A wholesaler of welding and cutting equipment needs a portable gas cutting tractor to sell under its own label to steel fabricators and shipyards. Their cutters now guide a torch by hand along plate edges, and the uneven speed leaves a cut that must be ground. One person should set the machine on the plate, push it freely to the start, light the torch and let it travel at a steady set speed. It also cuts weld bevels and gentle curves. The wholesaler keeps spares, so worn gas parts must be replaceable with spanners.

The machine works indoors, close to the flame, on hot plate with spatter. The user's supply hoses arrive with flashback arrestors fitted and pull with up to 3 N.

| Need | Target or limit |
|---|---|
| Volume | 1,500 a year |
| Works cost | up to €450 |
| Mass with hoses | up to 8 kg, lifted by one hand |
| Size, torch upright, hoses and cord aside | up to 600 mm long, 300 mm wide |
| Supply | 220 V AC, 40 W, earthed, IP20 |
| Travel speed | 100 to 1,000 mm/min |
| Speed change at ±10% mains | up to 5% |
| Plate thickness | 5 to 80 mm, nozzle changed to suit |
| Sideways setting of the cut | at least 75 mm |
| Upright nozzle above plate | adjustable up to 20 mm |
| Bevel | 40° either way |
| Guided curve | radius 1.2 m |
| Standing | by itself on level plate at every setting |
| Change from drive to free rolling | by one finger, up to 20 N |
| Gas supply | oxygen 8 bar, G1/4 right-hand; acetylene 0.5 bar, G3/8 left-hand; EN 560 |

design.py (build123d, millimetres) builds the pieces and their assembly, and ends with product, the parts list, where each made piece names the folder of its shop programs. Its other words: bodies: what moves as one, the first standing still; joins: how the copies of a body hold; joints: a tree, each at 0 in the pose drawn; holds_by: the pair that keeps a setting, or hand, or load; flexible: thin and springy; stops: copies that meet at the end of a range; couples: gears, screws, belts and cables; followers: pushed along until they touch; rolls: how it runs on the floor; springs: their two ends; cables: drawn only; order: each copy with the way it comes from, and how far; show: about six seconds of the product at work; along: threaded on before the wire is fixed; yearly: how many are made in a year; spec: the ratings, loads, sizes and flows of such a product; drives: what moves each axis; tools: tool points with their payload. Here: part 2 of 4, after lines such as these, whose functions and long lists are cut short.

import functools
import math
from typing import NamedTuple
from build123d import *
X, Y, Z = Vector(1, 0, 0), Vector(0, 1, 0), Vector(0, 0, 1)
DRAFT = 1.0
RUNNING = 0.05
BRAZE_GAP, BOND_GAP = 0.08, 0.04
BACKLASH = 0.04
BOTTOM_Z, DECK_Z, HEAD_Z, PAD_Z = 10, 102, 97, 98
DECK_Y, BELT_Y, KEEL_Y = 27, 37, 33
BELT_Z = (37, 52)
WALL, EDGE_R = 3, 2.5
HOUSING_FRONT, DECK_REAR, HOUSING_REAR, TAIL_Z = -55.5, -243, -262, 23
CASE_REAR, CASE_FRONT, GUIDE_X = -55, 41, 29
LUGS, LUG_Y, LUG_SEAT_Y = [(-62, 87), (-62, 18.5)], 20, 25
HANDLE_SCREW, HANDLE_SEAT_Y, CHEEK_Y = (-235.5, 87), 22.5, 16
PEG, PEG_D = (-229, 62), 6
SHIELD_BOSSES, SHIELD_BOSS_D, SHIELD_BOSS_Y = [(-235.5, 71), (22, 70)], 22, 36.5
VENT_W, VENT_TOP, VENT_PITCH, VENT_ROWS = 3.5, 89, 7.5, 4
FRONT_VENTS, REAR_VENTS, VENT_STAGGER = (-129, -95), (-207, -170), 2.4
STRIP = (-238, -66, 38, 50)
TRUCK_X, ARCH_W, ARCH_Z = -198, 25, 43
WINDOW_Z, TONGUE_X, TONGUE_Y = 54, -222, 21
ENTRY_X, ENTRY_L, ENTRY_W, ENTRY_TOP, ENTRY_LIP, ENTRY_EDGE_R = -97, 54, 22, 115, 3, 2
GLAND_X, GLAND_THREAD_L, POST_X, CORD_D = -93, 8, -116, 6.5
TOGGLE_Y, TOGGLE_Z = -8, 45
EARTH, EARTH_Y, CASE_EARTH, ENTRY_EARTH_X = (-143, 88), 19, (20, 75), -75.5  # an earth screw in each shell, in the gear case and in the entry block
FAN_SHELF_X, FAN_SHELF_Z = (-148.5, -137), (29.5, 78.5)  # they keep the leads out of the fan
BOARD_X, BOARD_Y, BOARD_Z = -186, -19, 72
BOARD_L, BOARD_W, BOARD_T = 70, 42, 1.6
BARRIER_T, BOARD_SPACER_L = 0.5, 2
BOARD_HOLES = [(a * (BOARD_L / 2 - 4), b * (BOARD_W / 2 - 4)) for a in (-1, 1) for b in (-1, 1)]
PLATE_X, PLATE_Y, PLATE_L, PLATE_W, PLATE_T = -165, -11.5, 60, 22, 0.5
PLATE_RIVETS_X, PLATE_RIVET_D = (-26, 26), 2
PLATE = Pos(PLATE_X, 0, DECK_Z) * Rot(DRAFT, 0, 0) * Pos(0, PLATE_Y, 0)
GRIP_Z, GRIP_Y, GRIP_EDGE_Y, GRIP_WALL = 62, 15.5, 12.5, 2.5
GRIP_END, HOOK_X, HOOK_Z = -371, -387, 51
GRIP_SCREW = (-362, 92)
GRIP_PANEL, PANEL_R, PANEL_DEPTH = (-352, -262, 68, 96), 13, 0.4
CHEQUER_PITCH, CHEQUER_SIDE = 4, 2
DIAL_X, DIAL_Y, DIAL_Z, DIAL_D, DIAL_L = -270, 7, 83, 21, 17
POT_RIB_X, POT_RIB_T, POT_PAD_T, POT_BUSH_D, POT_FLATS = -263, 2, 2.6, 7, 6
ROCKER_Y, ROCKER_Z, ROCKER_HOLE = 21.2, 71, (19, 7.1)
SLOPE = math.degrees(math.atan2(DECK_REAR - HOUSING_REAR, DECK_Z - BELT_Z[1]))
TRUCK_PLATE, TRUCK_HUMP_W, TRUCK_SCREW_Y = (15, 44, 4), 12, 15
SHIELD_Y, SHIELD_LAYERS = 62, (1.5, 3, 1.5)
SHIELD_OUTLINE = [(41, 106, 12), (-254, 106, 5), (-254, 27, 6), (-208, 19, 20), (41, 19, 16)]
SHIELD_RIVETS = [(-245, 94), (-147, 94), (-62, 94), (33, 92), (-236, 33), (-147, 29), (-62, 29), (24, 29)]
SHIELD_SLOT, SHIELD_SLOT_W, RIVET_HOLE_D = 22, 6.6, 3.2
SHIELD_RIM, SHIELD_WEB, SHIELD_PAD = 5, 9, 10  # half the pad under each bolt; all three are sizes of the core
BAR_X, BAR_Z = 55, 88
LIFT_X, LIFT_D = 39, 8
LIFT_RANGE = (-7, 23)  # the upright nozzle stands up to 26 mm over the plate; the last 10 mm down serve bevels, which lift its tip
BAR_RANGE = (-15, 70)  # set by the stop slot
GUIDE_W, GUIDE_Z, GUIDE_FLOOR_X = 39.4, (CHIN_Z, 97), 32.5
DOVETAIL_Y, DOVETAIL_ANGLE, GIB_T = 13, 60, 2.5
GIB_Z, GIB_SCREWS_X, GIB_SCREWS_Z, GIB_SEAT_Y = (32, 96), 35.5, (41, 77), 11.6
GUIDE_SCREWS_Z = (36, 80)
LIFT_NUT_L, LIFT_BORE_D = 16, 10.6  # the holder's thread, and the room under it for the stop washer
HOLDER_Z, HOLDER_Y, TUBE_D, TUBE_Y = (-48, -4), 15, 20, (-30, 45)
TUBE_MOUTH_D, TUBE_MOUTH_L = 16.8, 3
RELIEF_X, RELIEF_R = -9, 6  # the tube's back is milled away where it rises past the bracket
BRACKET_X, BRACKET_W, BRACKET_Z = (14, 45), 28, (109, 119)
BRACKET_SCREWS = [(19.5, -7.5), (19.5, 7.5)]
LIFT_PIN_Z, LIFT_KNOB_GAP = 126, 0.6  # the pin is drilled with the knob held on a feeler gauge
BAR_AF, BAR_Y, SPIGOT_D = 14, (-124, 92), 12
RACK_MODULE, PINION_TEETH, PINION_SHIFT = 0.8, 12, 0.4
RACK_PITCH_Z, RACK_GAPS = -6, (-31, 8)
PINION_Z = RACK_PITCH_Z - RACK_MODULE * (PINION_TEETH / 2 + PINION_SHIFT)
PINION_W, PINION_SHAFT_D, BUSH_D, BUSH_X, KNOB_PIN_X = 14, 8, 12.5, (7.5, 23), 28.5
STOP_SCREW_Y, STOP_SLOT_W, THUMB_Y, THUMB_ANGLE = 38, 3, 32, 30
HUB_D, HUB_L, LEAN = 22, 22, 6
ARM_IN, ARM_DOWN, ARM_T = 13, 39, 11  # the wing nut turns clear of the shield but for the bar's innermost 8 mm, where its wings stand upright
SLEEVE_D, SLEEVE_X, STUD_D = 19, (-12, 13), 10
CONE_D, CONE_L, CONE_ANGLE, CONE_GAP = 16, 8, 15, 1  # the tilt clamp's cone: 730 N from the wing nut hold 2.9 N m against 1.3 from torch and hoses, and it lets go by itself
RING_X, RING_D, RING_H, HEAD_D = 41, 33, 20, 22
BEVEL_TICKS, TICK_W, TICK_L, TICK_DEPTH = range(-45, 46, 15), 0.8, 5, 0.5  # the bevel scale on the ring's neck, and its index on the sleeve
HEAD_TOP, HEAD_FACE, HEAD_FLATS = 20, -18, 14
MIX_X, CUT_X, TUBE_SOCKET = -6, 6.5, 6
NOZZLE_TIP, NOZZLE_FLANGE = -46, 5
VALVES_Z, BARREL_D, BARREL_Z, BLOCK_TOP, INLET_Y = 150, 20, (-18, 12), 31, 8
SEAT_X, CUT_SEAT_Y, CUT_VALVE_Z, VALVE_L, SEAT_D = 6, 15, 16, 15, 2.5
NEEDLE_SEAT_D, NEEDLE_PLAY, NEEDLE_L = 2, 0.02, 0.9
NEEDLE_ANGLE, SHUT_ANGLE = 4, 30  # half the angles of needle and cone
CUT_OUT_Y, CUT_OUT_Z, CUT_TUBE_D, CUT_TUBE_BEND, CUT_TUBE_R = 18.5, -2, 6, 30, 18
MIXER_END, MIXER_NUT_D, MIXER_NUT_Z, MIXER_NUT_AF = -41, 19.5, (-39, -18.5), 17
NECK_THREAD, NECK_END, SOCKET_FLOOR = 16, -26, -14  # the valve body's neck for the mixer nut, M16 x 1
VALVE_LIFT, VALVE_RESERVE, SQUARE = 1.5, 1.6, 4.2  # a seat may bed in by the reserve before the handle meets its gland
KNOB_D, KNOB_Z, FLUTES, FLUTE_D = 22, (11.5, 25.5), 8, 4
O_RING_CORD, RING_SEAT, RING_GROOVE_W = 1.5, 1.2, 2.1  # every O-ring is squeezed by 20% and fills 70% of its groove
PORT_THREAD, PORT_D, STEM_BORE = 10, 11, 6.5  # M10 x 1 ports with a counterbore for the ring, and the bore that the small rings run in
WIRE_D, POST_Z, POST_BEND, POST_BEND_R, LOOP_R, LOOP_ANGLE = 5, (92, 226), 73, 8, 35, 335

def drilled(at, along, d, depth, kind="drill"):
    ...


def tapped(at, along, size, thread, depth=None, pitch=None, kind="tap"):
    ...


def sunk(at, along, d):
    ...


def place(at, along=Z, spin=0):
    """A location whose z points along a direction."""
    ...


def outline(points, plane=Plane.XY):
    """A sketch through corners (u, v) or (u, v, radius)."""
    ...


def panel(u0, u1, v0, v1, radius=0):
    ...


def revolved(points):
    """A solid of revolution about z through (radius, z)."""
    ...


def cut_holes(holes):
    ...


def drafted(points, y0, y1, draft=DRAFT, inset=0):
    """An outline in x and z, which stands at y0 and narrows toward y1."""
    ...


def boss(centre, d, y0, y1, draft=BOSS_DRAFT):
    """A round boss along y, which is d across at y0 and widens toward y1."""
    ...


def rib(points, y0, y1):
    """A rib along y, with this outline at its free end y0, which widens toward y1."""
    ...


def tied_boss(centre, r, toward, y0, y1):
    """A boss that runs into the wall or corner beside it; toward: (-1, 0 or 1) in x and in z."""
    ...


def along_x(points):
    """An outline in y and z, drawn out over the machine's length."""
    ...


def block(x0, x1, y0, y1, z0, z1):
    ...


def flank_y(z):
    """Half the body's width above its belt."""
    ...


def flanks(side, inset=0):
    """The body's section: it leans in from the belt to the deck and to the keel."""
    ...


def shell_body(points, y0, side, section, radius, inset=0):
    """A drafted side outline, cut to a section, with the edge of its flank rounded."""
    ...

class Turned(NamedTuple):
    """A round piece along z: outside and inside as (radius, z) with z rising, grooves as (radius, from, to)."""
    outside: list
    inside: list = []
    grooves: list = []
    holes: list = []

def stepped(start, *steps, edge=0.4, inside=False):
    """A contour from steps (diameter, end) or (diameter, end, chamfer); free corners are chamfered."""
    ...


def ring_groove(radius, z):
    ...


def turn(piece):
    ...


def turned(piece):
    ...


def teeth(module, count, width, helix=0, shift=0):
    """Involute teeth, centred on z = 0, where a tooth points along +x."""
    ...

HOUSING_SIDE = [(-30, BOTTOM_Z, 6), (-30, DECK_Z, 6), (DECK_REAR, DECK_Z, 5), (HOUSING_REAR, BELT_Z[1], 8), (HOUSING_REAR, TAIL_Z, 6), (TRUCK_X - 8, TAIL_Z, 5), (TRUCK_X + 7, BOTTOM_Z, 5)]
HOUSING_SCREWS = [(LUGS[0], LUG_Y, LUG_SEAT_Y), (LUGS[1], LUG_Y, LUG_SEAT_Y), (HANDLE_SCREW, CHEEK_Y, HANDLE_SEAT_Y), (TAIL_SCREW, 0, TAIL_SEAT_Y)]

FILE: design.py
ARCH = [(TRUCK_X - ARCH_W / 2, -10), (TRUCK_X + ARCH_W / 2, -10), (TRUCK_X + ARCH_W / 2, ARCH_Z - 1, 3), (TRUCK_X - ARCH_W / 2, ARCH_Z - 1, 3)]
TAIL_RECESS, TAIL_RECESS_Y = panel(STRIP[0], TRUCK_X, 0, BELT_Z[0] - 1, 1), 30
TRUCK_SEAT_W = 16


def handle_window(play):
    """The opening in the housing's rear wall and deck that the handle's root fills, on the right side."""
    edge = lambda z: play - flank_y(z) + WALL + 0.6
    return along_x([(1, WINDOW_Z + play), (edge(WINDOW_Z), WINDOW_Z + play), (edge(DECK_Z - 6), DECK_Z - 6), (play - TONGUE_Y, DECK_Z - 1), (play - TONGUE_Y + 0.3, DECK_Z + 1), (1, DECK_Z + 1)])


@functools.cache
def housing_skin():
    """The outside of the right shell, with all that the cavity forms."""
    with BuildPart() as part:
        add(shell_body(HOUSING_SIDE, 0, -1, flanks(-1), EDGE_R))
        add(drafted(panel(-300, HOUSING_FRONT, -10, 120), 0, -40, 0.6), mode=Mode.INTERSECT)
        add(rib(ARCH, 0, -40), mode=Mode.SUBTRACT)
        add(rib(TAIL_RECESS, -TAIL_RECESS_Y, -40), mode=Mode.SUBTRACT)
        add(rib(panel(*STRIP, 1), 1 - BELT_Y, -40), mode=Mode.SUBTRACT)
        add(boss(SHIELD_BOSSES[0], SHIELD_BOSS_D - 1, -SHIELD_BOSS_Y, -30.5, 8))
        add(boss(SHIELD_BOSSES[0], 4, -24, -40), mode=Mode.SUBTRACT)
        for centre, _, seat in HOUSING_SCREWS:
            add(boss(centre, 7.8, -seat, -40), mode=Mode.SUBTRACT)
        for row in range(VENT_ROWS):
            z = VENT_TOP - row * VENT_PITCH
            for x0, x1 in (FRONT_VENTS, (REAR_VENTS[0] - row * VENT_STAGGER, REAR_VENTS[1])):
                add(drafted(panel(x0, x1, z - VENT_W / 2, z + VENT_W / 2, 1.7), -flank_y(z) - 1, WALL + 1.5 - flank_y(z), 3), mode=Mode.SUBTRACT)
    return part.part


def housing_casting(side):
    """The right (side -1) or left shell as cast."""
    with BuildPart() as room:
        add(shell_body(HOUSING_SIDE, 0, -1, flanks(-1, WALL + 0.2), 0, WALL))
        add(rib(panel(TRUCK_X - ARCH_W / 2 - WALL - 1.4, TRUCK_X + ARCH_W / 2 + WALL + 1.4, -10, ARCH_Z + 6, 6), 0, -40), mode=Mode.SUBTRACT)
        add(rib(panel(STRIP[0] - WALL, TRUCK_X, 0, BELT_Z[0] + 2, 3), WALL - TAIL_RECESS_Y, -40), mode=Mode.SUBTRACT)
        add(boss(SHIELD_BOSSES[0], 12, -27.5, -40), mode=Mode.SUBTRACT)
        for (centre, face, _), toward in zip(HOUSING_SCREWS, [(1, 0), (1, -1), (0, 0), (-1, -1)]):
            add(tied_boss(centre, 6, toward, -face, -40), mode=Mode.SUBTRACT)
        add(boss(PEG, PEG_D + 2.5, -CHEEK_Y, -40), mode=Mode.SUBTRACT)
        add(boss(PEG, PEG_D - 0.4, -CHEEK_Y + 7, -CHEEK_Y), mode=Mode.SUBTRACT)
        if side < 0:
            for x, z in BOARD_HOLES:
                add(boss((BOARD_X + x, BOARD_Z + z), 6.5, BOARD_Y, -40), mode=Mode.SUBTRACT)
        add(boss(EARTH, 8, -EARTH_Y, -40), mode=Mode.SUBTRACT)
        for z in FAN_SHELF_Z:
            add(rib(panel(*FAN_SHELF_X, z - 1, z + 1, 0.9), 0, -40), mode=Mode.SUBTRACT)
    with BuildPart() as window:
        add(drafted([(-280, 40), (HOUSING_REAR + 0.5, 40), (DECK_REAR + 3.5, DECK_Z - 5), (TONGUE_X, DECK_Z - 5), (TONGUE_X, 110), (-280, 110)], 0, -40))
        add(drafted(panel(-290, -200, WINDOW_Z, 120), 0, -40), mode=Mode.INTERSECT)
        add(handle_window(0), mode=Mode.INTERSECT)
    with BuildPart() as part:
        add(housing_skin())
        add(room.part, mode=Mode.SUBTRACT)
        add(window.part, mode=Mode.SUBTRACT)
        add(drafted(panel(ENTRY_X - ENTRY_L / 2 + ENTRY_LIP - 0.3, ENTRY_X + ENTRY_L / 2 - ENTRY_LIP + 0.3, 96, 110), 0, ENTRY_LIP - ENTRY_W / 2 - 0.15), mode=Mode.SUBTRACT)
        add(drafted(panel(TRUCK_X - TRUCK_SEAT_W / 2, TRUCK_X + TRUCK_SEAT_W / 2, ARCH_Z - 2, ARCH_Z + 8), 0, -TRUCK_HUMP_W / 2 - 0.5), mode=Mode.SUBTRACT)
        if side > 0:
            mirror(about=Plane.XZ, mode=Mode.REPLACE)
    return part.part


def housing_holes(side):
    inward, (x, z) = -Y * side, SHIELD_BOSSES[0]
    holes = [tapped((x, side * SHIELD_BOSS_Y, z), inward, 6, 11.2, 12.8), tapped((TRUCK_X, side * TRUCK_SCREW_Y, ARCH_Z), Z, 4, 8, 9.2), tapped((EARTH[0], side * EARTH_Y, EARTH[1]), Y * side, 4, 7.3, 8.4)]
    for (x, z), face, seat in HOUSING_SCREWS:
        threaded = side > 0 and (x, z) not in LUGS
        holes.append(tapped((x, seat, z), inward, 4, seat - face + 1.5, seat - face + 2.7) if threaded else drilled((x, side * seat, z), inward, 4.5, seat - face + 0.5))
    if side > 0:
        return holes
    holes.append(sunk(holes[0].at, inward, 10))
    holes += [drilled((PLATE * Pos(x, 0, 0)).position, PLATE.position - (PLATE * Pos(Z)).position, PLATE_RIVET_D, WALL + 0.5) for x in PLATE_RIVETS_X]
    return holes + [drilled((HOUSING_REAR, TOGGLE_Y, TOGGLE_Z), X, 6.5, 4)] + [tapped((BOARD_X + x, BOARD_Y, BOARD_Z + z), -Y, 3, 6.8, 7.6) for x, z in BOARD_HOLES]


def housing(side):
    with BuildPart() as part:
        add(housing_casting(side))
        add(block(TRUCK_X - TRUCK_SEAT_W / 2, TRUCK_X + TRUCK_SEAT_W / 2, -40, 40, 30, ARCH_Z), mode=Mode.SUBTRACT)
        cut_holes(housing_holes(side))
    return part.part


def make_right_shell():
    return housing(-1)


def make_left_shell():
    return housing(1)


ENTRY_FOOT, ENTRY_GROOVE = DECK_Z - 6.5, (DECK_Z - WALL - 0.3, DECK_Z)
ENTRY_PLAN = panel(-ENTRY_L / 2, ENTRY_L / 2, -ENTRY_W / 2, ENTRY_W / 2, 4)
ENTRY_NECK = panel(ENTRY_LIP - ENTRY_L / 2, ENTRY_L / 2 - ENTRY_LIP, ENTRY_LIP - ENTRY_W / 2, ENTRY_W / 2 - ENTRY_LIP, 1)
POST_SOCKET = 8  # the post is held by its plain shank where it bends most
CORD_X = GLAND_X - ENTRY_X
ANCHOR_L, ANCHOR_Y, ANCHOR_Z, CLAMP_T = 20, (-2.2, 7), 87, 4  # the cord lies in a groove of this lug, and the clamp squeezes its sheath by 1 mm
CLAMP_SCREWS_X, CLAMP_Z = (-7, 7), (ANCHOR_Z + ENTRY_FOOT) / 2
ENTRY_HOLES = [tapped((CORD_X, 0, ENTRY_TOP), -Z, 12, 11, ENTRY_TOP - ENTRY_FOOT, 1.5, "flat tap"), drilled((CORD_X, 0, ENTRY_FOOT), -Z, CORD_D + 0.3, ENTRY_FOOT - ANCHOR_Z + 0.5),
               drilled((POST_X - ENTRY_X, 0, ENTRY_TOP), -Z, WIRE_D + 0.1, POST_SOCKET), tapped((POST_X - ENTRY_X, 0, ENTRY_TOP - POST_SOCKET), -Z, WIRE_D, 13.3, 14.7),
               tapped((ENTRY_EARTH_X - ENTRY_X, 0, ENTRY_FOOT), Z, 4, 7.5, 9), *[tapped((CORD_X + x, ANCHOR_Y[0], CLAMP_Z), Y, 3, 8, 10) for x in CLAMP_SCREWS_X]]
ANCHOR_PLAN = panel(CORD_X - ANCHOR_L / 2, CORD_X + ANCHOR_L / 2, *ANCHOR_Y)


def make_entry_block():
    with BuildPart() as part:
        extrude(outline(ENTRY_PLAN, Plane.XY.offset(ENTRY_FOOT)), ENTRY_TOP - ENTRY_FOOT)
        fillet(part.edges().group_by(Axis.Z)[-1], ENTRY_EDGE_R)
        with BuildSketch(Plane.XY.offset(ENTRY_GROOVE[0])):
            Rectangle(ENTRY_L + 2, ENTRY_W + 2)
            add(outline(ENTRY_NECK), mode=Mode.SUBTRACT)
        extrude(amount=ENTRY_GROOVE[1] - ENTRY_GROOVE[0], mode=Mode.SUBTRACT)
        extrude(outline(ANCHOR_PLAN, Plane.XY.offset(ANCHOR_Z)), ENTRY_FOOT - ANCHOR_Z)
        cut_holes(ENTRY_HOLES)
    return part.part


def make_cord_guide():
    with BuildPart() as part:
        with BuildLine() as path:
            post = Line((0, 0, 0), (0, 0, POST_Z[1] - POST_Z[0]))
            heading = Vector(0, math.sin(math.radians(POST_BEND)), math.cos(math.radians(POST_BEND)))
            knee = TangentArc(post @ 1, post @ 1 + Vector(0, POST_BEND_R * (1 - heading.Z), POST_BEND_R * heading.Y), tangent=Z)
            on_loop = lambda a: knee @ 1 + X * LOOP_R * (1 - math.cos(math.radians(a))) + heading * LOOP_R * math.sin(math.radians(a))
            ThreePointArc(on_loop(0), on_loop(LOOP_ANGLE / 2), on_loop(LOOP_ANGLE))
        with BuildSketch():
            Circle(WIRE_D / 2)
        sweep(path=path.line)
    return part.part


def make_rating_plate():
    with BuildPart() as part:
        with BuildSketch():
            RectangleRounded(PLATE_L, PLATE_W, 1)
            with Locations(*[(x, 0) for x in PLATE_RIVETS_X]):
                Circle(PLATE_RIVET_D / 2 + 0.1, mode=Mode.SUBTRACT)
        extrude(amount=PLATE_T)
    return part.part


def make_board():
    with BuildPart() as part:
        with BuildSketch():
            Rectangle(BOARD_L, BOARD_W)
            with Locations(*BOARD_HOLES):
                Circle(1.6, mode=Mode.SUBTRACT)
        extrude(amount=BOARD_T)
    return part.part


def make_barrier():  # it screens the board's live solder side from the vents
    with BuildPart() as part:
        with BuildSketch():
            RectangleRounded(BOARD_L + 2, BOARD_W + 2, 2)
            with Locations(*BOARD_HOLES):
                Circle(1.8, mode=Mode.SUBTRACT)
        extrude(amount=BARRIER_T)
    return part.part


# ================================================================ handle
ROOT_Z = WINDOW_Z + 0.6
GRIP_SIDE = [(-200, ROOT_Z, 5), (-200, DECK_Z, 5), (GRIP_END, DECK_Z, 5), (HOOK_X, HOOK_Z, 3.5), (HOOK_X + 10, HOOK_Z, 3.5), (GRIP_END, GRIP_Z, 5), (-272, GRIP_Z, 12), (-264, ROOT_Z, 4)]
ROOT_PLATE_T = 3.4
slope_x = lambda z: DECK_REAR - (DECK_Z - z) * math.tan(math.radians(SLOPE))
ROOT_OUTSIDE = [(slope_x(ROOT_Z), ROOT_Z), (DECK_REAR, DECK_Z, 5), (-200, DECK_Z), (-200, ROOT_Z)]
ROOT_INSIDE = [(slope_x(45) + 3.6, 45), (slope_x(DECK_Z - ROOT_PLATE_T) + 3.6, DECK_Z - ROOT_PLATE_T, 2), (-190, DECK_Z - ROOT_PLATE_T), (-190, 45)]
ROCKER = Pos(slope_x(ROCKER_Z), 0, ROCKER_Z) * Rot(0, SLOPE, 0) * Rot(0, 0, -DRAFT) * Pos(0, ROCKER_Y, 0) * Rot(0, -90, 0)


def grip_section(inset):
    middle = (GRIP_Z + DECK_Z) / 2
    lean = (GRIP_Y - GRIP_EDGE_Y) / (DECK_Z - middle - 5)
    edge = lambda z: inset - GRIP_Y + lean * (abs(z - middle) - 5)
    return along_x([(5, 45), (edge(45), 45), (inset - GRIP_Y, middle - 5, 40), (inset - GRIP_Y, middle + 5, 40), (edge(110), 110), (5, 110)])


def rocker_hole():
    """What the side core forms in the left shell."""
    with BuildPart() as part:
        slope = math.radians(SLOPE)
        with BuildSketch(Plane.YZ.offset(slope_x(ROCKER_Z) + 8)):
            with Locations((ROCKER_Y, ROCKER_Z - ROOT_PLATE_T * math.sin(slope) / 2)):
                Rectangle(ROCKER_HOLE[1], ROCKER_HOLE[0] * math.cos(slope) + ROOT_PLATE_T * math.sin(slope))
        extrude(amount=14, dir=-X, taper=-0.6)
    return part.part


def chequered_panel(side):
    """The grip's sunk panel, less the diamonds that stand in it; on the left they stop short of the speed knob."""
    x0, x1, z0, z1 = GRIP_PANEL
    middle, step = (z0 + z1) / 2, CHEQUER_PITCH / 2
    columns, rows = int((x1 - x0) / step), int((z1 - z0) / step / 2) - 1
    spots = [(x0 + step / 2 + i * step, middle + j * step) for i in range(1, columns) for j in range(-rows, rows + 1) if (i + j) % 2]
    fits = lambda x, z: x < DIAL_X - DIAL_L - 4 if side > 0 else math.hypot(max(x - x1 + PANEL_R, 0), z - middle) < PANEL_R - 0.8
    with BuildPart() as part:
        with BuildSketch(Plane.XZ.offset(10)):
            add(outline([(x0, z0, 2), (x1, z0, PANEL_R), (x1, z1, PANEL_R), (x0, z1, 2)]))
            with Locations(*[at for at in spots if fits(*at)]):
                Rectangle(CHEQUER_SIDE, CHEQUER_SIDE, rotation=45, mode=Mode.SUBTRACT)
        extrude(amount=10)
        add(grip_section(PANEL_DEPTH), mode=Mode.SUBTRACT)
    return part.part


@functools.cache
def handle_skin(side):
    """The outside of the right (side -1) or left handle shell, with all that the cavity forms."""
    with BuildPart() as part:
        add(shell_body(GRIP_SIDE, 0, -1, grip_section(0), 2))
        add((drafted(ROOT_OUTSIDE, 0, -35) - rib(ROOT_INSIDE, 0, -35)) & handle_window(0.25))
        add(drafted(panel(-400, TONGUE_X - 0.3, 40, 120), 0, -40), mode=Mode.INTERSECT)
        add(boss(HANDLE_SCREW, 8.5, -CHEEK_Y, -12))
        add(chequered_panel(side), mode=Mode.SUBTRACT)
        add(boss(HANDLE_SCREW, 4.4, 0, -20, 0.6), mode=Mode.SUBTRACT)
        add(boss(PEG, PEG_D - 0.3, -8, -20), mode=Mode.SUBTRACT)
        if side > 0:
            add(boss(GRIP_SCREW, 6, -3, -20, DRAFT), mode=Mode.SUBTRACT)
            add(boss(GRIP_SCREW, 3.1, 0, -4, DRAFT), mode=Mode.SUBTRACT)
            add(rib(panel(DIAL_X - DIAL_L - 1.5, DIAL_X + 1.5, DIAL_Z - DIAL_D / 2, DIAL_Z + DIAL_D / 2, 2), -10, -20), mode=Mode.SUBTRACT)
            mirror(about=Plane.XZ, mode=Mode.REPLACE)
    return part.part


def pot_wall(side):
    """The left shell's rib has a flat pad for the potentiometer's nut, and a slot for the flats of its bush; a tongue on the right shell's rib shuts the slot."""
    x0, x1, half = POT_RIB_X - POT_RIB_T / 2, POT_RIB_X + POT_RIB_T / 2, POT_FLATS / 2 + 0.05
    with BuildPart() as wall:
        add(rib(panel(x0, x1, ROOT_Z, DECK_Z, 0.3), 0, -20))
        if side > 0:
            add(block(POT_RIB_X - POT_PAD_T / 2, POT_RIB_X + POT_PAD_T / 2, -20, 0, DIAL_Z - 6, DIAL_Z + 6))
            end = -DIAL_Y - POT_BUSH_D / 2 - 0.05
            add(along_x([(1, DIAL_Z - half - 0.1), (end, DIAL_Z - half, 1.5), (end, DIAL_Z + half, 1.5), (1, DIAL_Z + half + 0.1)]), mode=Mode.SUBTRACT)
    return wall.part


def handle(side):
    with BuildPart() as room:
        add(shell_body(GRIP_SIDE, 0, -1, grip_section(GRIP_WALL), 0, GRIP_WALL))
        add(boss(HANDLE_SCREW, 8.5, 0, -20, 0.6), mode=Mode.SUBTRACT)
        add(boss(PEG, PEG_D + 4, -8, -20, DRAFT), mode=Mode.SUBTRACT)
        add(boss(GRIP_SCREW, 9.5 if side > 0 else 6.5, 0, -20, DRAFT), mode=Mode.SUBTRACT)
        for x in (-335, -305):  # ribs
            add(rib(panel(x - 0.6, x + 0.6, GRIP_Z, DECK_Z, 0.3), -1, -20), mode=Mode.SUBTRACT)
        add(pot_wall(side), mode=Mode.SUBTRACT)
        if side > 0:
            mirror(about=Plane.XZ, mode=Mode.REPLACE)
        else:
            add(boss(GRIP_SCREW, 2.3, -10.5, 0, 0.6))
    with BuildPart() as part:
        add(handle_skin(side))
        add(room.part, mode=Mode.SUBTRACT)
        if side > 0:
            add(rocker_hole(), mode=Mode.SUBTRACT)
        else:
            tongue = panel(POT_RIB_X - POT_RIB_T / 2, POT_RIB_X + POT_RIB_T / 2, DIAL_Z - POT_FLATS / 2 + 0.3, DIAL_Z + POT_FLATS / 2 - 0.3, 0.3)
            add(drafted(tongue, 0, DIAL_Y - POT_BUSH_D / 2 - 0.2))
    return part.part


def make_right_grip():
    return handle(-1)


def make_left_grip():
    return handle(1)


# ================================================================ heat shield
def shield_layer(thickness):
    with BuildPart() as part:
        with BuildSketch():
            add(outline(SHIELD_OUTLINE))
            with Locations(*SHIELD_RIVETS):
                Circle(RIVET_HOLE_D / 2, mode=Mode.SUBTRACT)
            with Locations(*[(x, z + SHIELD_SLOT / 2) for x, z in SHIELD_BOSSES]):
                SlotCenterToCenter(SHIELD_SLOT, SHIELD_SLOT_W, rotation=90, mode=Mode.SUBTRACT)
        extrude(amount=thickness)
    return part.part


def make_shield_back():
    return shield_layer(SHIELD_LAYERS[0])


def make_shield_core():
    top, bottom = SHIELD_OUTLINE[0][1], SHIELD_OUTLINE[-1][1]
    (rear_bolt, _), (front_bolt, _) = SHIELD_BOSSES
    webs = [x for x, _ in SHIELD_RIVETS[1:3]]
    starts, ends = [rear_bolt + SHIELD_PAD, *[x + SHIELD_WEB / 2 for x in webs]], [*[x - SHIELD_WEB / 2 for x in webs], front_bolt - SHIELD_PAD]
    with BuildPart() as part:
        add(shield_layer(SHIELD_LAYERS[1]))
        for start, end in zip(starts, ends):
            extrude(outline(panel(start, end, bottom + SHIELD_RIM + 3 * (start < webs[0]), top - SHIELD_RIM, 4)), SHIELD_LAYERS[1], mode=Mode.SUBTRACT)
    return part.part


def make_shield_face():
    return shield_layer(SHIELD_LAYERS[2])


SHIELD_SPACER = Turned(stepped(0, (15, SHIELD_Y - SHIELD_BOSS_Y), edge=0.5), stepped(0, (6.6, SHIELD_Y - SHIELD_BOSS_Y), edge=0, inside=True))


def make_shield_spacer():
    return turned(SHIELD_SPACER)


# ================================================================ height slide
def dovetail_y(x):
    """Half the dovetail's width at x."""
    return DOVETAIL_Y - (x - GUIDE_FLOOR_X) / math.tan(math.radians(DOVETAIL_ANGLE))


GUIDE_HOLES = [*[hole for z in GUIDE_SCREWS_Z for hole in (drilled((GUIDE_FLOOR_X, 0, z), -X, 4.5, 4.5), sunk((GUIDE_FLOOR_X, 0, z), -X, 9.2))],
               *[tapped((GIB_SCREWS_X, -GUIDE_W / 2, z), Y, 4, 8.5, 9.7) for z in GIB_SCREWS_Z]]


def make_slide_guide():
    with BuildPart() as part:
        add(block(GUIDE_X, CASE_FRONT, -GUIDE_W / 2, GUIDE_W / 2, *GUIDE_Z))
        channel = [(GUIDE_FLOOR_X, -DOVETAIL_Y - GIB_T), (CASE_FRONT, -dovetail_y(CASE_FRONT) - GIB_T), (CASE_FRONT, dovetail_y(CASE_FRONT)), (GUIDE_FLOOR_X, DOVETAIL_Y)]
        extrude(outline(channel), GUIDE_Z[1], mode=Mode.SUBTRACT)
        cut_holes(GUIDE_HOLES)
    return part.part


GIB_SECTION = [(x, -dovetail_y(x) - t) for x, t in ((GUIDE_FLOOR_X + 0.3, 0), (GUIDE_FLOOR_X + 0.3, GIB_T - 0.2), (CASE_FRONT - 0.2, GIB_T - 0.2), (CASE_FRONT - 0.2, 0))]
GIB_HOLES = [drilled((GIB_SCREWS_X, -16, z), Y, 3, 16 - GIB_SEAT_Y - 1, "flat") for z in GIB_SCREWS_Z]


def make_gib():
    with BuildPart() as part:
        extrude(outline(GIB_SECTION, Plane.XY.offset(GIB_Z[0])), GIB_Z[1] - GIB_Z[0])
        cut_holes(GIB_HOLES)
    return part.part


HOLDER_BACK, HOLDER_SHOULDER = GUIDE_FLOOR_X + 0.4 - BAR_X, CASE_FRONT + 0.03 - BAR_X
THUMB_WAY = Vector(math.sin(math.radians(THUMB_ANGLE)), 0, math.cos(math.radians(THUMB_ANGLE)))
HOLDER_HOLES = [drilled((BUSH_X[1], 0, PINION_Z), -X, BUSH_D, BUSH_X[1] + PINION_W / 2 + 0.5, "bore"),
                drilled((LIFT_X - BAR_X, 0, HOLDER_Z[0]), Z, LIFT_BORE_D, HOLDER_Z[1] - HOLDER_Z[0] - LIFT_NUT_L, "flat"), tapped((LIFT_X - BAR_X, 0, HOLDER_Z[1]), -Z, LIFT_D, LIFT_NUT_L + 2.6, LIFT_NUT_L + 4.6),
                tapped(Y * THUMB_Y + THUMB_WAY * 14, -THUMB_WAY, 5, 9, 10.5), tapped((-13, STOP_SCREW_Y, 0), X, 4, 8, 9.2)]

@functools.cache
def holder_casting(stock=0.0):
    """The bar holder as cast, about the bar's axis; the dovetail is a plain tongue."""
    with BuildPart() as part:
        extrude(outline([(HOLDER_SHOULDER - stock, HOLDER_Z[0]), (-6, HOLDER_Z[0], 1), (-6, HOLDER_Z[1]), (HOLDER_SHOULDER - stock, HOLDER_Z[1])], Plane.XZ), HOLDER_Y, both=True)
        extrude(outline(panel(HOLDER_BACK - stock, -10, *HOLDER_Z), Plane.XZ), DOVETAIL_Y + 0.5, both=True)
        with BuildSketch(Plane.XZ.offset(-TUBE_Y[1])):
            Circle(TUBE_D / 2)
        extrude(amount=TUBE_Y[1] - TUBE_Y[0])
        with BuildSketch(Plane.XZ):
            with Locations(Rot(0, 0, -THUMB_ANGLE) * Pos(0, 8)):
                RectangleRounded(10, 12, 1.5)
            with Locations((-8, 0)):
                RectangleRounded(10, 9, 1.5)
        extrude(amount=-TUBE_Y[1])
        with BuildSketch(Plane.YZ.offset(-8)):
            with Locations((0, PINION_Z)):
                Circle(8.5)
        extrude(amount=BUSH_X[1] + 8 + stock)
        for end, inward in zip(TUBE_Y, (Y, -Y)):
            cut_holes([drilled((0, end, 0), inward, TUBE_MOUTH_D, TUBE_MOUTH_L, "flat")])
    return part.part


def make_bar_holder():
    with BuildPart() as part:
        add(holder_casting())
        for side in (-1, 1):
            edge = lambda x: (x, side * (dovetail_y(x + BAR_X) - 0.03))
            extrude(outline([edge(HOLDER_BACK), edge(HOLDER_SHOULDER), (HOLDER_SHOULDER, side * 20), (HOLDER_BACK, side * 20)]), 50, both=True, mode=Mode.SUBTRACT)
        with BuildSketch(Plane.XZ):
            RegularPolygon(BAR_AF / 2 + RUNNING, 6, major_radius=False, rotation=90)
        extrude(amount=60, both=True, mode=Mode.SUBTRACT)
        extrude(outline(panel(-30, RELIEF_X, -HOLDER_Y - RELIEF_R, HOLDER_Y + RELIEF_R, RELIEF_R), Plane.XY.offset(HOLDER_Z[1])), TUBE_D, mode=Mode.SUBTRACT)
        cut_holes(HOLDER_HOLES)
    return part.part


BRACKET_PLAN = [(BRACKET_X[0], -BRACKET_W / 2, 5), (BRACKET_X[1] - 9, -BRACKET_W / 2, 4), (BRACKET_X[1], -8, 5), (BRACKET_X[1], 8, 5), (BRACKET_X[1] - 9, BRACKET_W / 2, 4), (BRACKET_X[0], BRACKET_W / 2, 5)]
BRACKET_STEP_X, BRACKET_SEAT = GUIDE_FLOOR_X - 1, BRACKET_Z[1] - 8
BRACKET_HOLES = [drilled((LIFT_X, 0, BRACKET_Z[1]), -Z, LIFT_D, 11, "ream"),
                 *[hole for x, y in BRACKET_SCREWS for hole in (drilled((x, y, BRACKET_Z[1]), -Z, 4.5, 22), drilled((x, y, BRACKET_Z[1]), -Z, 8, BRACKET_Z[1] - BRACKET_SEAT, "flat"))]]


def make_screw_bracket():
    with BuildPart() as part:
        extrude(outline(BRACKET_PLAN, Plane.XY.offset(PAD_Z)), BRACKET_Z[1] - PAD_Z)
        chamfer(part.edges().group_by(Axis.Z)[-1], 1)
        add(block(BRACKET_STEP_X, 60, -20, 20, 90, BRACKET_Z[0]), mode=Mode.SUBTRACT)
        cut_holes(BRACKET_HOLES)
    return part.part


# Both stops sit on the screw, so the 2000 N that a hand can wind up stay out of the bracket.
LIFT_COLLAR = BAR_Z + HOLDER_Z[1] + LIFT_RANGE[1] - BRACKET_Z[0]
LIFT_END = BAR_Z + HOLDER_Z[1] + LIFT_RANGE[0] - LIFT_NUT_L - BRACKET_Z[0]
HEIGHT_SCREW = Turned(stepped(LIFT_END, (LIFT_D, LIFT_COLLAR, 0.6), (12, 0, 0.3), (LIFT_D - RUNNING, 25)), grooves=[(3.1, LIFT_COLLAR - 2.5, LIFT_COLLAR)], holes=[tapped((0, 0, LIFT_END), Z, 5, 8.5)])
HEIGHT_SCREW_PIN = drilled((0, LIFT_D / 2, LIFT_PIN_Z - BRACKET_Z[0]), -Y, 3, 9)


def make_height_screw():
    with BuildPart() as part:
        turn(HEIGHT_SCREW)
        cut_holes([HEIGHT_SCREW_PIN])
    return part.part


# ================================================================ cross bar
PINION = Turned(stepped(-PINION_W / 2, (RACK_MODULE * (PINION_TEETH + 2 + 2 * PINION_SHIFT), PINION_W / 2, 0), (PINION_SHAFT_D - RUNNING, 37)))
PINION_PIN = drilled((0, PINION_SHAFT_D / 2, KNOB_PIN_X), -Y, 3, 9)
PINION_BUSH = Turned(stepped(BUSH_X[0], (BUSH_D - BOND_GAP, BUSH_X[1])), stepped(BUSH_X[0], (PINION_SHAFT_D, BUSH_X[1]), edge=0.3, inside=True))


def make_pinion():
    with BuildPart() as part:
        turn(PINION)
        Cylinder(10, PINION_W, mode=Mode.SUBTRACT)
        add(teeth(RACK_MODULE, PINION_TEETH, PINION_W, shift=PINION_SHIFT))
        cut_holes([PINION_PIN])
    return part.part


def make_pinion_bush():
    return turned(PINION_BUSH)


SPIGOT_END = BAR_Y[1] + HUB_L - 0.5
RACK_PITCH = math.pi * RACK_MODULE
RACK_FLAT_Z = RACK_PITCH_Z - RACK_MODULE
STOP_SLOT_Y, STOP_SLOT_DEPTH = (STOP_SCREW_Y - BAR_RANGE[1], STOP_SCREW_Y - BAR_RANGE[0]), 2
RACK_FLAT_Y = (RACK_GAPS[0] * RACK_PITCH - 4, RACK_GAPS[1] * RACK_PITCH + 4)
SPIGOT = [(SPIGOT_D / 2 - RUNNING / 2, BAR_Y[1]), (SPIGOT_D / 2 - RUNNING / 2, SPIGOT_END - 0.5), (SPIGOT_D / 2 - 0.5, SPIGOT_END)]
BAR_HOLE = tapped((0, SPIGOT_END, 0), -Y, 6, 14)


def stop_slot():
    with BuildSketch(Plane.YZ.offset(STOP_SLOT_DEPTH - BAR_AF / 2)) as sketch:
        with Locations((sum(STOP_SLOT_Y) / 2, 0)):
            SlotCenterToCenter(STOP_SLOT_Y[1] - STOP_SLOT_Y[0], STOP_SLOT_W)
    return sketch.sketch


def make_cross_bar():
    with BuildPart() as part:
        with BuildSketch(Plane.XZ.offset(-BAR_Y[1])):
            RegularPolygon(BAR_AF / 2, 6, major_radius=False, rotation=90)
        extrude(amount=BAR_Y[1] - BAR_Y[0])
        add(revolved([(0, 0), (BAR_AF / 2 - 0.2, 0), (BAR_AF / 2 + 2, 2.2), (BAR_AF / 2 + 2, 300), (0, 300)]).moved(place((0, BAR_Y[0], 0), Y)), mode=Mode.INTERSECT)
        add(turned(Turned(SPIGOT)).moved(place((0, 0, 0), Y)))
        cut_holes([BAR_HOLE])
        add(block(-8, 8, *RACK_FLAT_Y, -10, RACK_FLAT_Z), mode=Mode.SUBTRACT)
        half = lambda z: (RACK_PITCH / 2 + BACKLASH) / 2 + (RACK_PITCH_Z - z) * math.tan(math.radians(20))
        root = RACK_PITCH_Z + 1.25 * RACK_MODULE
        gap = outline([(-half(root), root), (half(root), root), (half(RACK_FLAT_Z - 0.1), RACK_FLAT_Z - 0.1), (-half(RACK_FLAT_Z - 0.1), RACK_FLAT_Z - 0.1)])
        with BuildSketch(Plane.YZ):
            with Locations(*[(k * RACK_PITCH, 0) for k in range(RACK_GAPS[0], RACK_GAPS[1] + 1)]):
                add(gap)
        extrude(amount=8, both=True, mode=Mode.SUBTRACT)
        extrude(stop_slot(), -5, mode=Mode.SUBTRACT)
    return part.part


# ================================================================ arm and torch ring
ARM_HOLES = [drilled((0, HUB_L / 2, 0), -Y, SPIGOT_D, HUB_L + 1, "ream"), drilled((SLEEVE_X[1], -ARM_IN, -ARM_DOWN), -X, STUD_D, SLEEVE_X[1] - SLEEVE_X[0] + 1, "ream")]
CONE_SLOPE = math.tan(math.radians(CONE_ANGLE))
SLEEVE_CONE = [(CONE_D / 2, 0), (STUD_D / 2, (STUD_D - CONE_D) / 2 / CONE_SLOPE)]


def cut_tick(x0, x1, centre, radius, angle=0):
    """A mark along x on top of a round, whose axis runs through centre (y, z)."""
    y, z = centre[0] + radius * math.sin(math.radians(angle)), centre[1] + radius * math.cos(math.radians(angle))
    add(block(x0, x1, y - TICK_W / 2, y + TICK_W / 2, z - TICK_DEPTH, z + 1), mode=Mode.SUBTRACT)


def arm_casting(stock=0.0):
    """The arm as cast, about the middle of its hub; stock lies on the ends of hub and sleeve."""
    with BuildPart() as part:
        Cylinder(HUB_D / 2, HUB_L + 2 * stock, rotation=(90, 0, 0))
        with BuildSketch(Plane.YZ.offset(SLEEVE_X[0] - stock)):
            with Locations((-ARM_IN, -ARM_DOWN)):
                Circle(SLEEVE_D / 2)
        extrude(amount=SLEEVE_X[1] - SLEEVE_X[0] + 2 * stock)
        web = [(-8, 0), (8, 0), (8, -18, 10), (5 - ARM_IN, -ARM_DOWN - 5), (-ARM_IN - 5, 5 - ARM_DOWN), (-8, -16, 6)]
        extrude(outline(web, Plane.YZ), ARM_T / 2, both=True)
        cut_tick(SLEEVE_X[1] - TICK_L, SLEEVE_X[1] + stock, (-ARM_IN, -ARM_DOWN), SLEEVE_D / 2)
    return part.part


def make_torch_arm():
    with BuildPart() as part:
        add(arm_casting())
        cut_holes(ARM_HOLES)
        add(revolved([(0, 0), *SLEEVE_CONE, (0, SLEEVE_CONE[-1][1])]).moved(place(ARM_HOLES[1].at, X)), mode=Mode.SUBTRACT)
    return part.part


RING_FACE, STUD_SOCKET = SLEEVE_X[1] + CONE_GAP - RING_X, 9
RING_HOLES = [drilled((0, 0, RING_H / 2), -Z, HEAD_D, RING_H + 0.5, "bore"), drilled((RING_FACE, 0, 0), X, STUD_D, STUD_SOCKET + 0.5), tapped((RING_D / 2, 0, 0), -X, 5, 7.5, 9)]


def ring_casting(stock=0.0):
    with BuildPart() as part:
        Cylinder(RING_D / 2, RING_H)
        chamfer(part.edges().filter_by(GeomType.CIRCLE), 0.8)
        with BuildSketch(Plane.YZ.offset(RING_FACE - stock)):
            Circle(SLEEVE_D / 2 - 0.5)
        extrude(amount=stock - RING_FACE - 10)
        for angle in BEVEL_TICKS:
            cut_tick(RING_FACE - stock, RING_FACE + TICK_L, (0, 0), SLEEVE_D / 2 - 0.5, angle)
        Cylinder(HEAD_D / 2 - 1, RING_H, mode=Mode.SUBTRACT)
    return part.part


def make_torch_ring():
    with BuildPart() as part:
        add(ring_casting())
        cut_holes(RING_HOLES)
    return part.part


STUD_L, CONE_END = CONE_GAP + SLEEVE_X[1] - SLEEVE_X[0] - 1.5, CONE_GAP + CONE_L
TILT_STUD = Turned([*stepped(-STUD_SOCKET, (STUD_D - BRAZE_GAP, 0), (CONE_D, CONE_GAP, 0)), (CONE_D / 2 - CONE_L * CONE_SLOPE, CONE_END),
                    (STUD_D / 2 - RUNNING, CONE_END), *stepped(CONE_END, (STUD_D - 2 * RUNNING, STUD_L, 0.3), (6, STUD_L + 13, 0.6))[2:]], grooves=[(2.3, STUD_L, STUD_L + 2)])


def make_tilt_stud():
    return turned(TILT_STUD)


# ================================================================ torch
TIP_THREAD, TIP_PITCH, TIP_THREAD_L = 6, 0.75, 6  # the cutting nozzle screws into the head
TORCH_HEAD = Turned(stepped(HEAD_FACE, (18, -7, 1), (HEAD_D - RUNNING, RING_H / 2), (28, HEAD_TOP, 0.8)), grooves=[(7.8, -10, -7)], holes=[tapped((0, 0, HEAD_FACE), Z, TIP_THREAD, TIP_THREAD_L + 1.5, 9.5, TIP_PITCH)])
HEAD_GROOVE = (5.2, 2, 2)  # radius, width and depth of the heating gas gallery
MIX_TUBE_D, MIX_TUBE_END_D = 10, 8
HEAD_FLOOR = HEAD_TOP - TUBE_SOCKET
HEAD_HOLES = [drilled((MIX_X, 0, HEAD_TOP), -Z, MIX_TUBE_END_D, TUBE_SOCKET, "flat"), drilled((CUT_X, 0, HEAD_TOP), -Z, CUT_TUBE_D + 0.1, TUBE_SOCKET, "flat")]
HEAD_PASSAGES = [drilled((MIX_X, 0, HEAD_FLOOR + 0.2), (0.8, 0, -31), 2.5, 30.7), drilled((CUT_X - 0.4, 0, HEAD_FLOOR + 0.4), (-6.1, 0, -24), 2.8, 24)]


def make_torch_head():
    with BuildPart() as part:
        turn(TORCH_HEAD)
        for side in (-1, 1):
            add(block(-20, 20, *sorted((side * HEAD_FLATS / 2, side * 20)), RING_H / 2 + 3, 30), mode=Mode.SUBTRACT)
        radius, width, depth = HEAD_GROOVE
        revolve(outline(panel(radius - width / 2, radius + width / 2, HEAD_FACE, HEAD_FACE + depth), Plane.XZ), Axis.Z, mode=Mode.SUBTRACT)
        cut_holes(HEAD_HOLES + HEAD_PASSAGES)
    return part.part


# Each nozzle has a land and a clamp of its own. The cutting nozzle's thread draws its collar onto the inner land with 85 MPa at 2 N m, which parts the cutting oxygen
# from the heating gas; the nut draws the heating nozzle onto the outer land.
NOZZLE_SEAT = HEAD_FACE - NOZZLE_FLANGE
PILOT_D, PILOT_Z, PILOT_AF = 9.5, (-26, -22), 7  # the pilot centres the ring gap; its flats take the spanner and let the heating gas by
RING_GAP_D = (3, 3.9)  # the heating gas leaves it at 80 m/s
CUTTING_NOZZLE = Turned([(RING_GAP_D[0] / 2 - 0.2, NOZZLE_TIP + 0.3), (RING_GAP_D[0] / 2, NOZZLE_TIP + 0.5), (RING_GAP_D[0] / 2, -37), (3, -35),
                         *stepped(-35, (6, PILOT_Z[0], 0), (PILOT_D - RUNNING, PILOT_Z[1], 0.3), (8, HEAD_FACE, 0), (TIP_THREAD, HEAD_FACE + TIP_THREAD_L, 0.5))[1:]], grooves=[(2.45, HEAD_FACE, HEAD_FACE + 1.2)],
                        holes=[drilled((0, 0, HEAD_FACE + TIP_THREAD_L), -Z, 2.5, 22), drilled((0, 0, NOZZLE_TIP + 0.3), Z, 1.6, 12)])
HEATING_NOZZLE = Turned([(3.8, NOZZLE_TIP), (6, -38), (6, NOZZLE_SEAT), (8, NOZZLE_SEAT), (8, HEAD_FACE)],
                        holes=[drilled((0, 0, HEAD_FACE), -Z, *hole) for hole in ((PILOT_D - 0.2, 17.5), (RING_GAP_D[1], 29), (11.5, 3.5, "flat"), (PILOT_D, 9, "ream"))])
NUT_Z, NUT_AF = (NOZZLE_SEAT - 2.5, -10.5), 22
NOZZLE_NUT = Turned(stepped(NUT_Z[0], (25, NUT_Z[1]), edge=0.8), holes=[tapped((0, 0, NUT_Z[1]), -Z, 18, 9.5, NUT_Z[1] - NOZZLE_SEAT, 1.5, "flat tap"), drilled((0, 0, NUT_Z[1]), -Z, 12.5, 16)])


def cut_flats(across, start, end):
    for side in (-1, 1):
        add(block(*sorted((side * across / 2, side * 20)), -20, 20, start, end), mode=Mode.SUBTRACT)


def make_cutting_nozzle():
    with BuildPart() as part:
        turn(CUTTING_NOZZLE)
        cut_flats(PILOT_AF, PILOT_Z[0], PILOT_Z[1] + 1)
    return part.part


def make_heating_nozzle():
    return turned(HEATING_NOZZLE)


def make_nozzle_nut():
    with BuildPart() as part:
        turn(NOZZLE_NUT)
        cut_flats(NUT_AF, NUT_Z[0], NUT_Z[0] + 6)
    return part.part


MIX_TUBE_TOP = VALVES_Z + MIXER_END + TUBE_SOCKET
MIXING_TUBE = Turned(stepped(HEAD_FLOOR, (MIX_TUBE_END_D - BRAZE_GAP, 45), (MIX_TUBE_D, MIX_TUBE_TOP), edge=0.4), stepped(HEAD_FLOOR, (5, MIX_TUBE_TOP), edge=0, inside=True))
# Head, both tubes, mixer and tube spigot are one brazed lance. It plugs into the valve body on two O-rings and is held by the mixer nut; with it off, the injector screws out.
PORT_GROOVE_R, STEM_GROOVE_R = PORT_D / 2 - RING_SEAT, STEM_BORE / 2 - RING_SEAT
MIXER_TOP, MIXER_COLLAR, MIXER_RING_Z = SOCKET_FLOOR - 4.5, NECK_END - 2.5, -22
MIXER = Turned(stepped(MIXER_END, (12.5, MIXER_COLLAR), (14.5, NECK_END, 0.2), (PORT_D - RUNNING, MIXER_TOP)), grooves=[ring_groove(PORT_GROOVE_R, MIXER_RING_Z)],
               holes=[drilled((0, 0, MIXER_TOP), -Z, 6.5, 5.5), drilled((0, 0, MIXER_TOP), -Z, 2.5, 12.5), drilled((0, 0, MIXER_END), Z, 4, 10), drilled((0, 0, MIXER_END), Z, MIX_TUBE_D + 0.1, TUBE_SOCKET, "flat")])
MIXER_NUT = Turned(stepped(MIXER_NUT_Z[0], (MIXER_NUT_D, MIXER_NUT_Z[1]), edge=0.6), grooves=[(MIXER_NUT_D / 2 - 0.7, MIXER_NUT_Z[0] + 3, MIXER_NUT_Z[0] + 4.2)],
                   holes=[tapped((0, 0, MIXER_NUT_Z[1]), -Z, NECK_THREAD, 8.5, MIXER_NUT_Z[1] - MIXER_COLLAR, 1, "flat tap"), drilled((0, 0, MIXER_NUT_Z[1]), -Z, 12.8, MIXER_NUT_Z[1] - MIXER_NUT_Z[0] + 1)])
INJECTOR_THREAD, INJECTOR_Z, INJECTOR_AF, INJECTOR_FLATS_END = 4, (MIXER_TOP - 6, SOCKET_FLOOR + 4.5), 4, SOCKET_FLOOR - 2.5
INJECTOR = Turned([(1.3, INJECTOR_Z[0]), *stepped(MIXER_TOP - 1, (5.2, SOCKET_FLOOR, 0), (INJECTOR_THREAD, INJECTOR_Z[1], 0.3))], grooves=[(1.65, SOCKET_FLOOR, SOCKET_FLOOR + 1)],
                  holes=[drilled((0, 0, INJECTOR_Z[1]), -Z, 1.5, 11.5), drilled((0, 0, INJECTOR_Z[0]), Z, 0.7, 4)])
SPIGOT_Z, SPIGOT_RING_Z = (CUT_OUT_Z - 8.5, CUT_OUT_Z - 1.5, CUT_OUT_Z + 6), CUT_OUT_Z + 3  # its collar stands clear, so that the mixer's alone is clamped
TUBE_SPIGOT = Turned(stepped(SPIGOT_Z[0], (9.5, SPIGOT_Z[1]), (STEM_BORE - RUNNING, SPIGOT_Z[2])), grooves=[ring_groove(STEM_GROOVE_R, SPIGOT_RING_Z)],
                     holes=[drilled((0, 0, SPIGOT_Z[0]), Z, 2.4, SPIGOT_Z[2] - SPIGOT_Z[0] + 1), drilled((0, 0, SPIGOT_Z[0]), Z, CUT_TUBE_D + 0.1, TUBE_SOCKET, "flat")])


def make_mixing_tube():
    return turned(MIXING_TUBE)


def make_mixer():
    return turned(MIXER)


def make_mixer_nut():
    with BuildPart() as part:
        turn(MIXER_NUT)
        cut_flats(MIXER_NUT_AF, MIXER_NUT_Z[0], MIXER_NUT_Z[0] + 6)
    return part.part


def make_injector():
    with BuildPart() as part:
        turn(INJECTOR)
        cut_flats(INJECTOR_AF, INJECTOR_Z[0], INJECTOR_FLATS_END)
    return part.part


def make_tube_spigot():
    return turned(TUBE_SPIGOT)


CUT_TUBE_SHIFT = Vector(MIX_X - CUT_X, CUT_OUT_Y, 0)
CUT_TUBE_L, CUT_TUBE_STRAIGHT = VALVES_Z + SPIGOT_Z[0] + TUBE_SOCKET - HEAD_FLOOR, 42
CUT_TUBE_SLANT = (CUT_TUBE_SHIFT.length - 2 * CUT_TUBE_R * (1 - math.cos(math.radians(CUT_TUBE_BEND)))) / math.sin(math.radians(CUT_TUBE_BEND))


def make_oxygen_tube():
    with BuildPart() as part:
        with BuildLine(Plane.XZ) as path:
            reach = CUT_TUBE_R * math.tan(math.radians(CUT_TUBE_BEND / 2))
            rise = CUT_TUBE_SHIFT.length / math.tan(math.radians(CUT_TUBE_BEND))
            FilletPolyline((0, 0), (0, CUT_TUBE_STRAIGHT + reach), (CUT_TUBE_SHIFT.length, CUT_TUBE_STRAIGHT + reach + rise), (CUT_TUBE_SHIFT.length, CUT_TUBE_L), radius=CUT_TUBE_R)
        with BuildSketch():
            Circle(CUT_TUBE_D / 2)
            Circle(CUT_TUBE_D / 2 - 1, mode=Mode.SUBTRACT)
        sweep(path=path.line)
    return part.part


VALVE_SEATS = [((SEAT_X, 0, 0), X), ((-SEAT_X, 0, 0), -X), ((0, CUT_SEAT_Y, CUT_VALVE_Z), Y)]  # heating oxygen, fuel, cutting oxygen
INLET_SOCKETS, INLET_DEPTH = (9, 9.5), 9  # oxygen and fuel: unlike, so that the inlets can't be brazed in crosswise
NECK = Turned(stepped(NECK_END, (NECK_THREAD, BARREL_Z[0], 0.6), (BARREL_D + 2, BARREL_Z[0] + 1, 0))[:-1], grooves=[(NECK_THREAD / 2 - 0.8, BARREL_Z[0] - 2, BARREL_Z[0])])


def port(mouth, along, thread, depth):
    """A port for a gland, whose O-ring seals in the counterbore; a valve's spindle runs in the same thread."""
    floor = Vector(mouth) + along * RING_GROOVE_W
    return [drilled(mouth, along, PORT_D, RING_GROOVE_W, "flat"), sunk(mouth, along, PORT_D + 0.6), tapped(floor, along, PORT_THREAD, thread - RING_GROOVE_W, depth - RING_GROOVE_W, 1, "flat tap")]


def valve_holes(seat, way, seat_d, passage, kind="drill"):
    return [*port(Vector(seat) + way * VALVE_L, -way, VALVE_L - 1.5, VALVE_L), drilled(seat, -way, seat_d, passage, kind)]


BODY_HOLES = [
    *[hole for valve, bore in zip(VALVE_SEATS, ((NEEDLE_SEAT_D, SEAT_X - 0.5, "ream"), (SEAT_D, 2.6), (SEAT_D, CUT_SEAT_Y - INLET_Y))) for hole in valve_holes(*valve, *bore)],
    *[hole for y, d in zip((INLET_Y, -INLET_Y), INLET_SOCKETS) for hole in (drilled((0, y, BLOCK_TOP), -Z, d, INLET_DEPTH, "flat"), sunk((0, y, BLOCK_TOP), -Z, d + 0.8))],
    drilled((0, INLET_Y + 1.5, BLOCK_TOP - INLET_DEPTH), -Z, 3, BLOCK_TOP - INLET_DEPTH - CUT_VALVE_Z + 1),
    drilled((0, 0, NECK_END), Z, PORT_D, SOCKET_FLOOR - NECK_END, "bore"), sunk((0, 0, NECK_END), Z, PORT_D + 1),
    tapped((0, 0, SOCKET_FLOOR), Z, INJECTOR_THREAD, 5.5, 6.5, 0.5), drilled((0, 0, SOCKET_FLOOR), Z, 2.5, 1 - SOCKET_FLOOR), drilled((-4, 0, SOCKET_FLOOR), Z, 2.2, -SOCKET_FLOOR),
    drilled((0, CUT_OUT_Y, CUT_OUT_Z), Z, STEM_BORE, 8, "bore"), sunk((0, CUT_OUT_Y, CUT_OUT_Z), Z, STEM_BORE + 1), drilled((0, CUT_OUT_Y - 1.2, CUT_OUT_Z + 8), Z, 3, 8),
]
BODY_PASSAGES = [drilled((0, side * (INLET_Y - 1.8), BLOCK_TOP - INLET_DEPTH + 0.7), (side * 7.9, side * (1.8 - INLET_Y), INLET_DEPTH - BLOCK_TOP), 2.5, 23.5) for side in (1, -1)]


def body_forging(stock=0.0):
    """The valve body as forged, about the crossing of its side valves; stock stands on the machined ends as a low roof."""
    def round_bar(at, way, d, length, start, end):
        tip = lambda on: stock * 1.8 * on
        points = [(0, -tip(start)), (d / 2, -stock * start), (d / 2, length + stock * end), (0, length + tip(end))]
        return revolved(points).moved(place(at, way))

    with BuildPart() as part:
        add(round_bar((0, 0, BARREL_Z[0]), Z, BARREL_D, BARREL_Z[1] - BARREL_Z[0] - 3, 1, 0))
        add(round_bar((0, 0, NECK_END), Z, NECK_THREAD + 2.2 * stock, BARREL_Z[0] - NECK_END, 1, 0))
        add(revolved([(0, BARREL_Z[1] - 3), (BARREL_D / 2, BARREL_Z[1] - 3), (6, BARREL_Z[1] + 1), (0, BARREL_Z[1] + 1)]))
        with BuildPart(mode=Mode.PRIVATE) as inlets:
            with BuildSketch():
                SlotCenterToCenter(2 * INLET_Y, 14, rotation=90)
            extrude(amount=40)
            ends = [(-8, 9), (0, 7), (8, 9), (8, BLOCK_TOP + stock), (0, BLOCK_TOP + 1.8 * stock), (-8, BLOCK_TOP + stock)]
            extrude(outline(ends, Plane.XZ), 20, both=True, mode=Mode.INTERSECT)
        add(inlets.part)
        add(round_bar((0, INLET_Y, CUT_VALVE_Z), Y, 15, CUT_SEAT_Y + VALVE_L - INLET_Y, 0, 1) & revolved([(0, 0), (6, 0), (8, 4), (8, 40), (0, 40)]).moved(place((0, INLET_Y, CUT_VALVE_Z), Y)))
        add(round_bar((0, CUT_OUT_Y, CUT_OUT_Z), Z, 11, CUT_VALVE_Z - CUT_OUT_Z, 1, 0))
        for way in (X, -X):
            add(revolved([(0, 0), (8, 0), (6.9, SEAT_X + VALVE_L + stock), (0, SEAT_X + VALVE_L + stock)]).moved(place((0, 0, 0), way)))
            extrude(outline(panel(5, CUT_OUT_Y, CUT_OUT_Z + 3, CUT_VALVE_Z, 1), Plane.YZ), 3, dir=way, taper=5)
    return part.part


def make_valve_body():
    with BuildPart() as part:
        add(body_forging())
        chamfer(part.edges().group_by(Axis.Z)[0], 0.6)
        radius, start, end = NECK.grooves[0]
        revolve(outline(panel(radius, BARREL_D, start, end), Plane.XZ), Axis.Z, mode=Mode.SUBTRACT)
        cut_holes(BODY_HOLES + BODY_PASSAGES)
    return part.part


# The gland's O-ring seals without torque, so its head only has to be nipped up. Two rings on each stem seal it and brake the handle with about 35 N mm.
GLAND_Z, GLAND_AF = (8.6, VALVE_L + 4), 12
SQUARE_Z = (GLAND_Z[1] + VALVE_RESERVE, GLAND_Z[1] + VALVE_RESERVE + 3.5)
KNOB_NUT_Z, SPINDLE_END = SQUARE_Z[1] + 0.2, SQUARE_Z[1] + 6
STEM_RINGS_Z, SPINDLE_THREAD_Z = (11.6, 15), (1.5 + VALVE_RESERVE, GLAND_Z[0] - VALVE_LIFT)
SPINDLE = Turned([(0.5, -1.3), *stepped(1.3, (4, SPINDLE_THREAD_Z[0], 0), (PORT_THREAD, SPINDLE_THREAD_Z[1]), (STEM_BORE - RUNNING, SQUARE_Z[1], 0), (4, SPINDLE_END), edge=0.5)],
                 grooves=[*[ring_groove(STEM_GROOVE_R, z) for z in STEM_RINGS_Z], (1.5, SQUARE_Z[1], SQUARE_Z[1] + 1.2)])
SHUT_CONE = [(r, (r - NEEDLE_SEAT_D / 2) / math.tan(math.radians(SHUT_ANGLE))) for r in ((NEEDLE_SEAT_D - NEEDLE_PLAY) / 2, SPINDLE.outside[1][0])]
NEEDLE_TIP_R = SHUT_CONE[0][0] - NEEDLE_L * math.tan(math.radians(NEEDLE_ANGLE))  # it meters for one turn, and then stands clear of its seat for purging
METERING_SPINDLE = SPINDLE._replace(outside=[(NEEDLE_TIP_R - 0.2, -NEEDLE_L - 0.2), (NEEDLE_TIP_R, -NEEDLE_L), *SHUT_CONE, *SPINDLE.outside[2:]])
GLAND = Turned(stepped(GLAND_Z[0], (PORT_THREAD, VALVE_L, 0.5), (14, GLAND_Z[1], 0.3)), stepped(GLAND_Z[0], (STEM_BORE, GLAND_Z[1]), edge=0.3, inside=True), [(PORT_GROOVE_R, VALVE_L - RING_GROOVE_W, VALVE_L)])
GLAND_FLATS_Z = VALVE_L + 0.8  # under its flats the head stays round, and covers the ring
VALVE_KNOB = Turned(stepped(KNOB_Z[0], (KNOB_D, KNOB_Z[1]), edge=0.8), holes=[drilled((0, 0, KNOB_Z[0]), Z, 16, SQUARE_Z[0] - KNOB_Z[0], "flat"), drilled((0, 0, KNOB_Z[1]), -Z, 13, KNOB_Z[1] - KNOB_NUT_Z, "flat"), drilled((0, 0, KNOB_Z[1]), -Z, SQUARE, 6)])
FLUTE_R = KNOB_D / 2 + 0.8


def valve_spindle(blank):
    with BuildPart() as part:
        turn(blank)
        with BuildSketch(Plane.XY.offset(SQUARE_Z[0])):
            Circle(5)
            Rectangle(SQUARE, SQUARE, mode=Mode.SUBTRACT)
        extrude(amount=12, mode=Mode.SUBTRACT)
    return part.part


def make_spindle():
    return valve_spindle(SPINDLE)


def make_metering_spindle():
    return valve_spindle(METERING_SPINDLE)


def make_gland():
    with BuildPart() as part:
        turn(GLAND)
        cut_flats(GLAND_AF, GLAND_FLATS_Z, GLAND_Z[1])
    return part.part


def cut_square():
    Box(SQUARE + RUNNING, SQUARE + RUNNING, 100, mode=Mode.SUBTRACT)


def make_valve_knob():
    with BuildPart() as part:
        turn(VALVE_KNOB)
        with PolarLocations(FLUTE_R, FLUTES):
            Cylinder(FLUTE_D / 2, 100, mode=Mode.SUBTRACT)
        cut_square()
    return part.part


def wing_casting():
    with BuildPart() as part:
        turn(Turned(stepped(SQUARE_Z[0], (15, KNOB_NUT_Z), edge=0.8)))
        for side in (-1, 1):
            wing = [(5.5, SQUARE_Z[0] + 0.8), (15, SQUARE_Z[0] + 0.8, 8), (28, SQUARE_Z[0] + 8, 4.5), (18, SQUARE_Z[0] + 17, 4.5), (9, KNOB_NUT_Z + 1, 3), (5.5, KNOB_NUT_Z - 0.8)]
            extrude(outline([(side * p[0], *p[1:]) for p in wing], Plane.XZ), 1.5, both=True)
    return part.part


def make_valve_wing():
    with BuildPart() as part:
        add(wing_casting())
        cut_square()
    return part.part
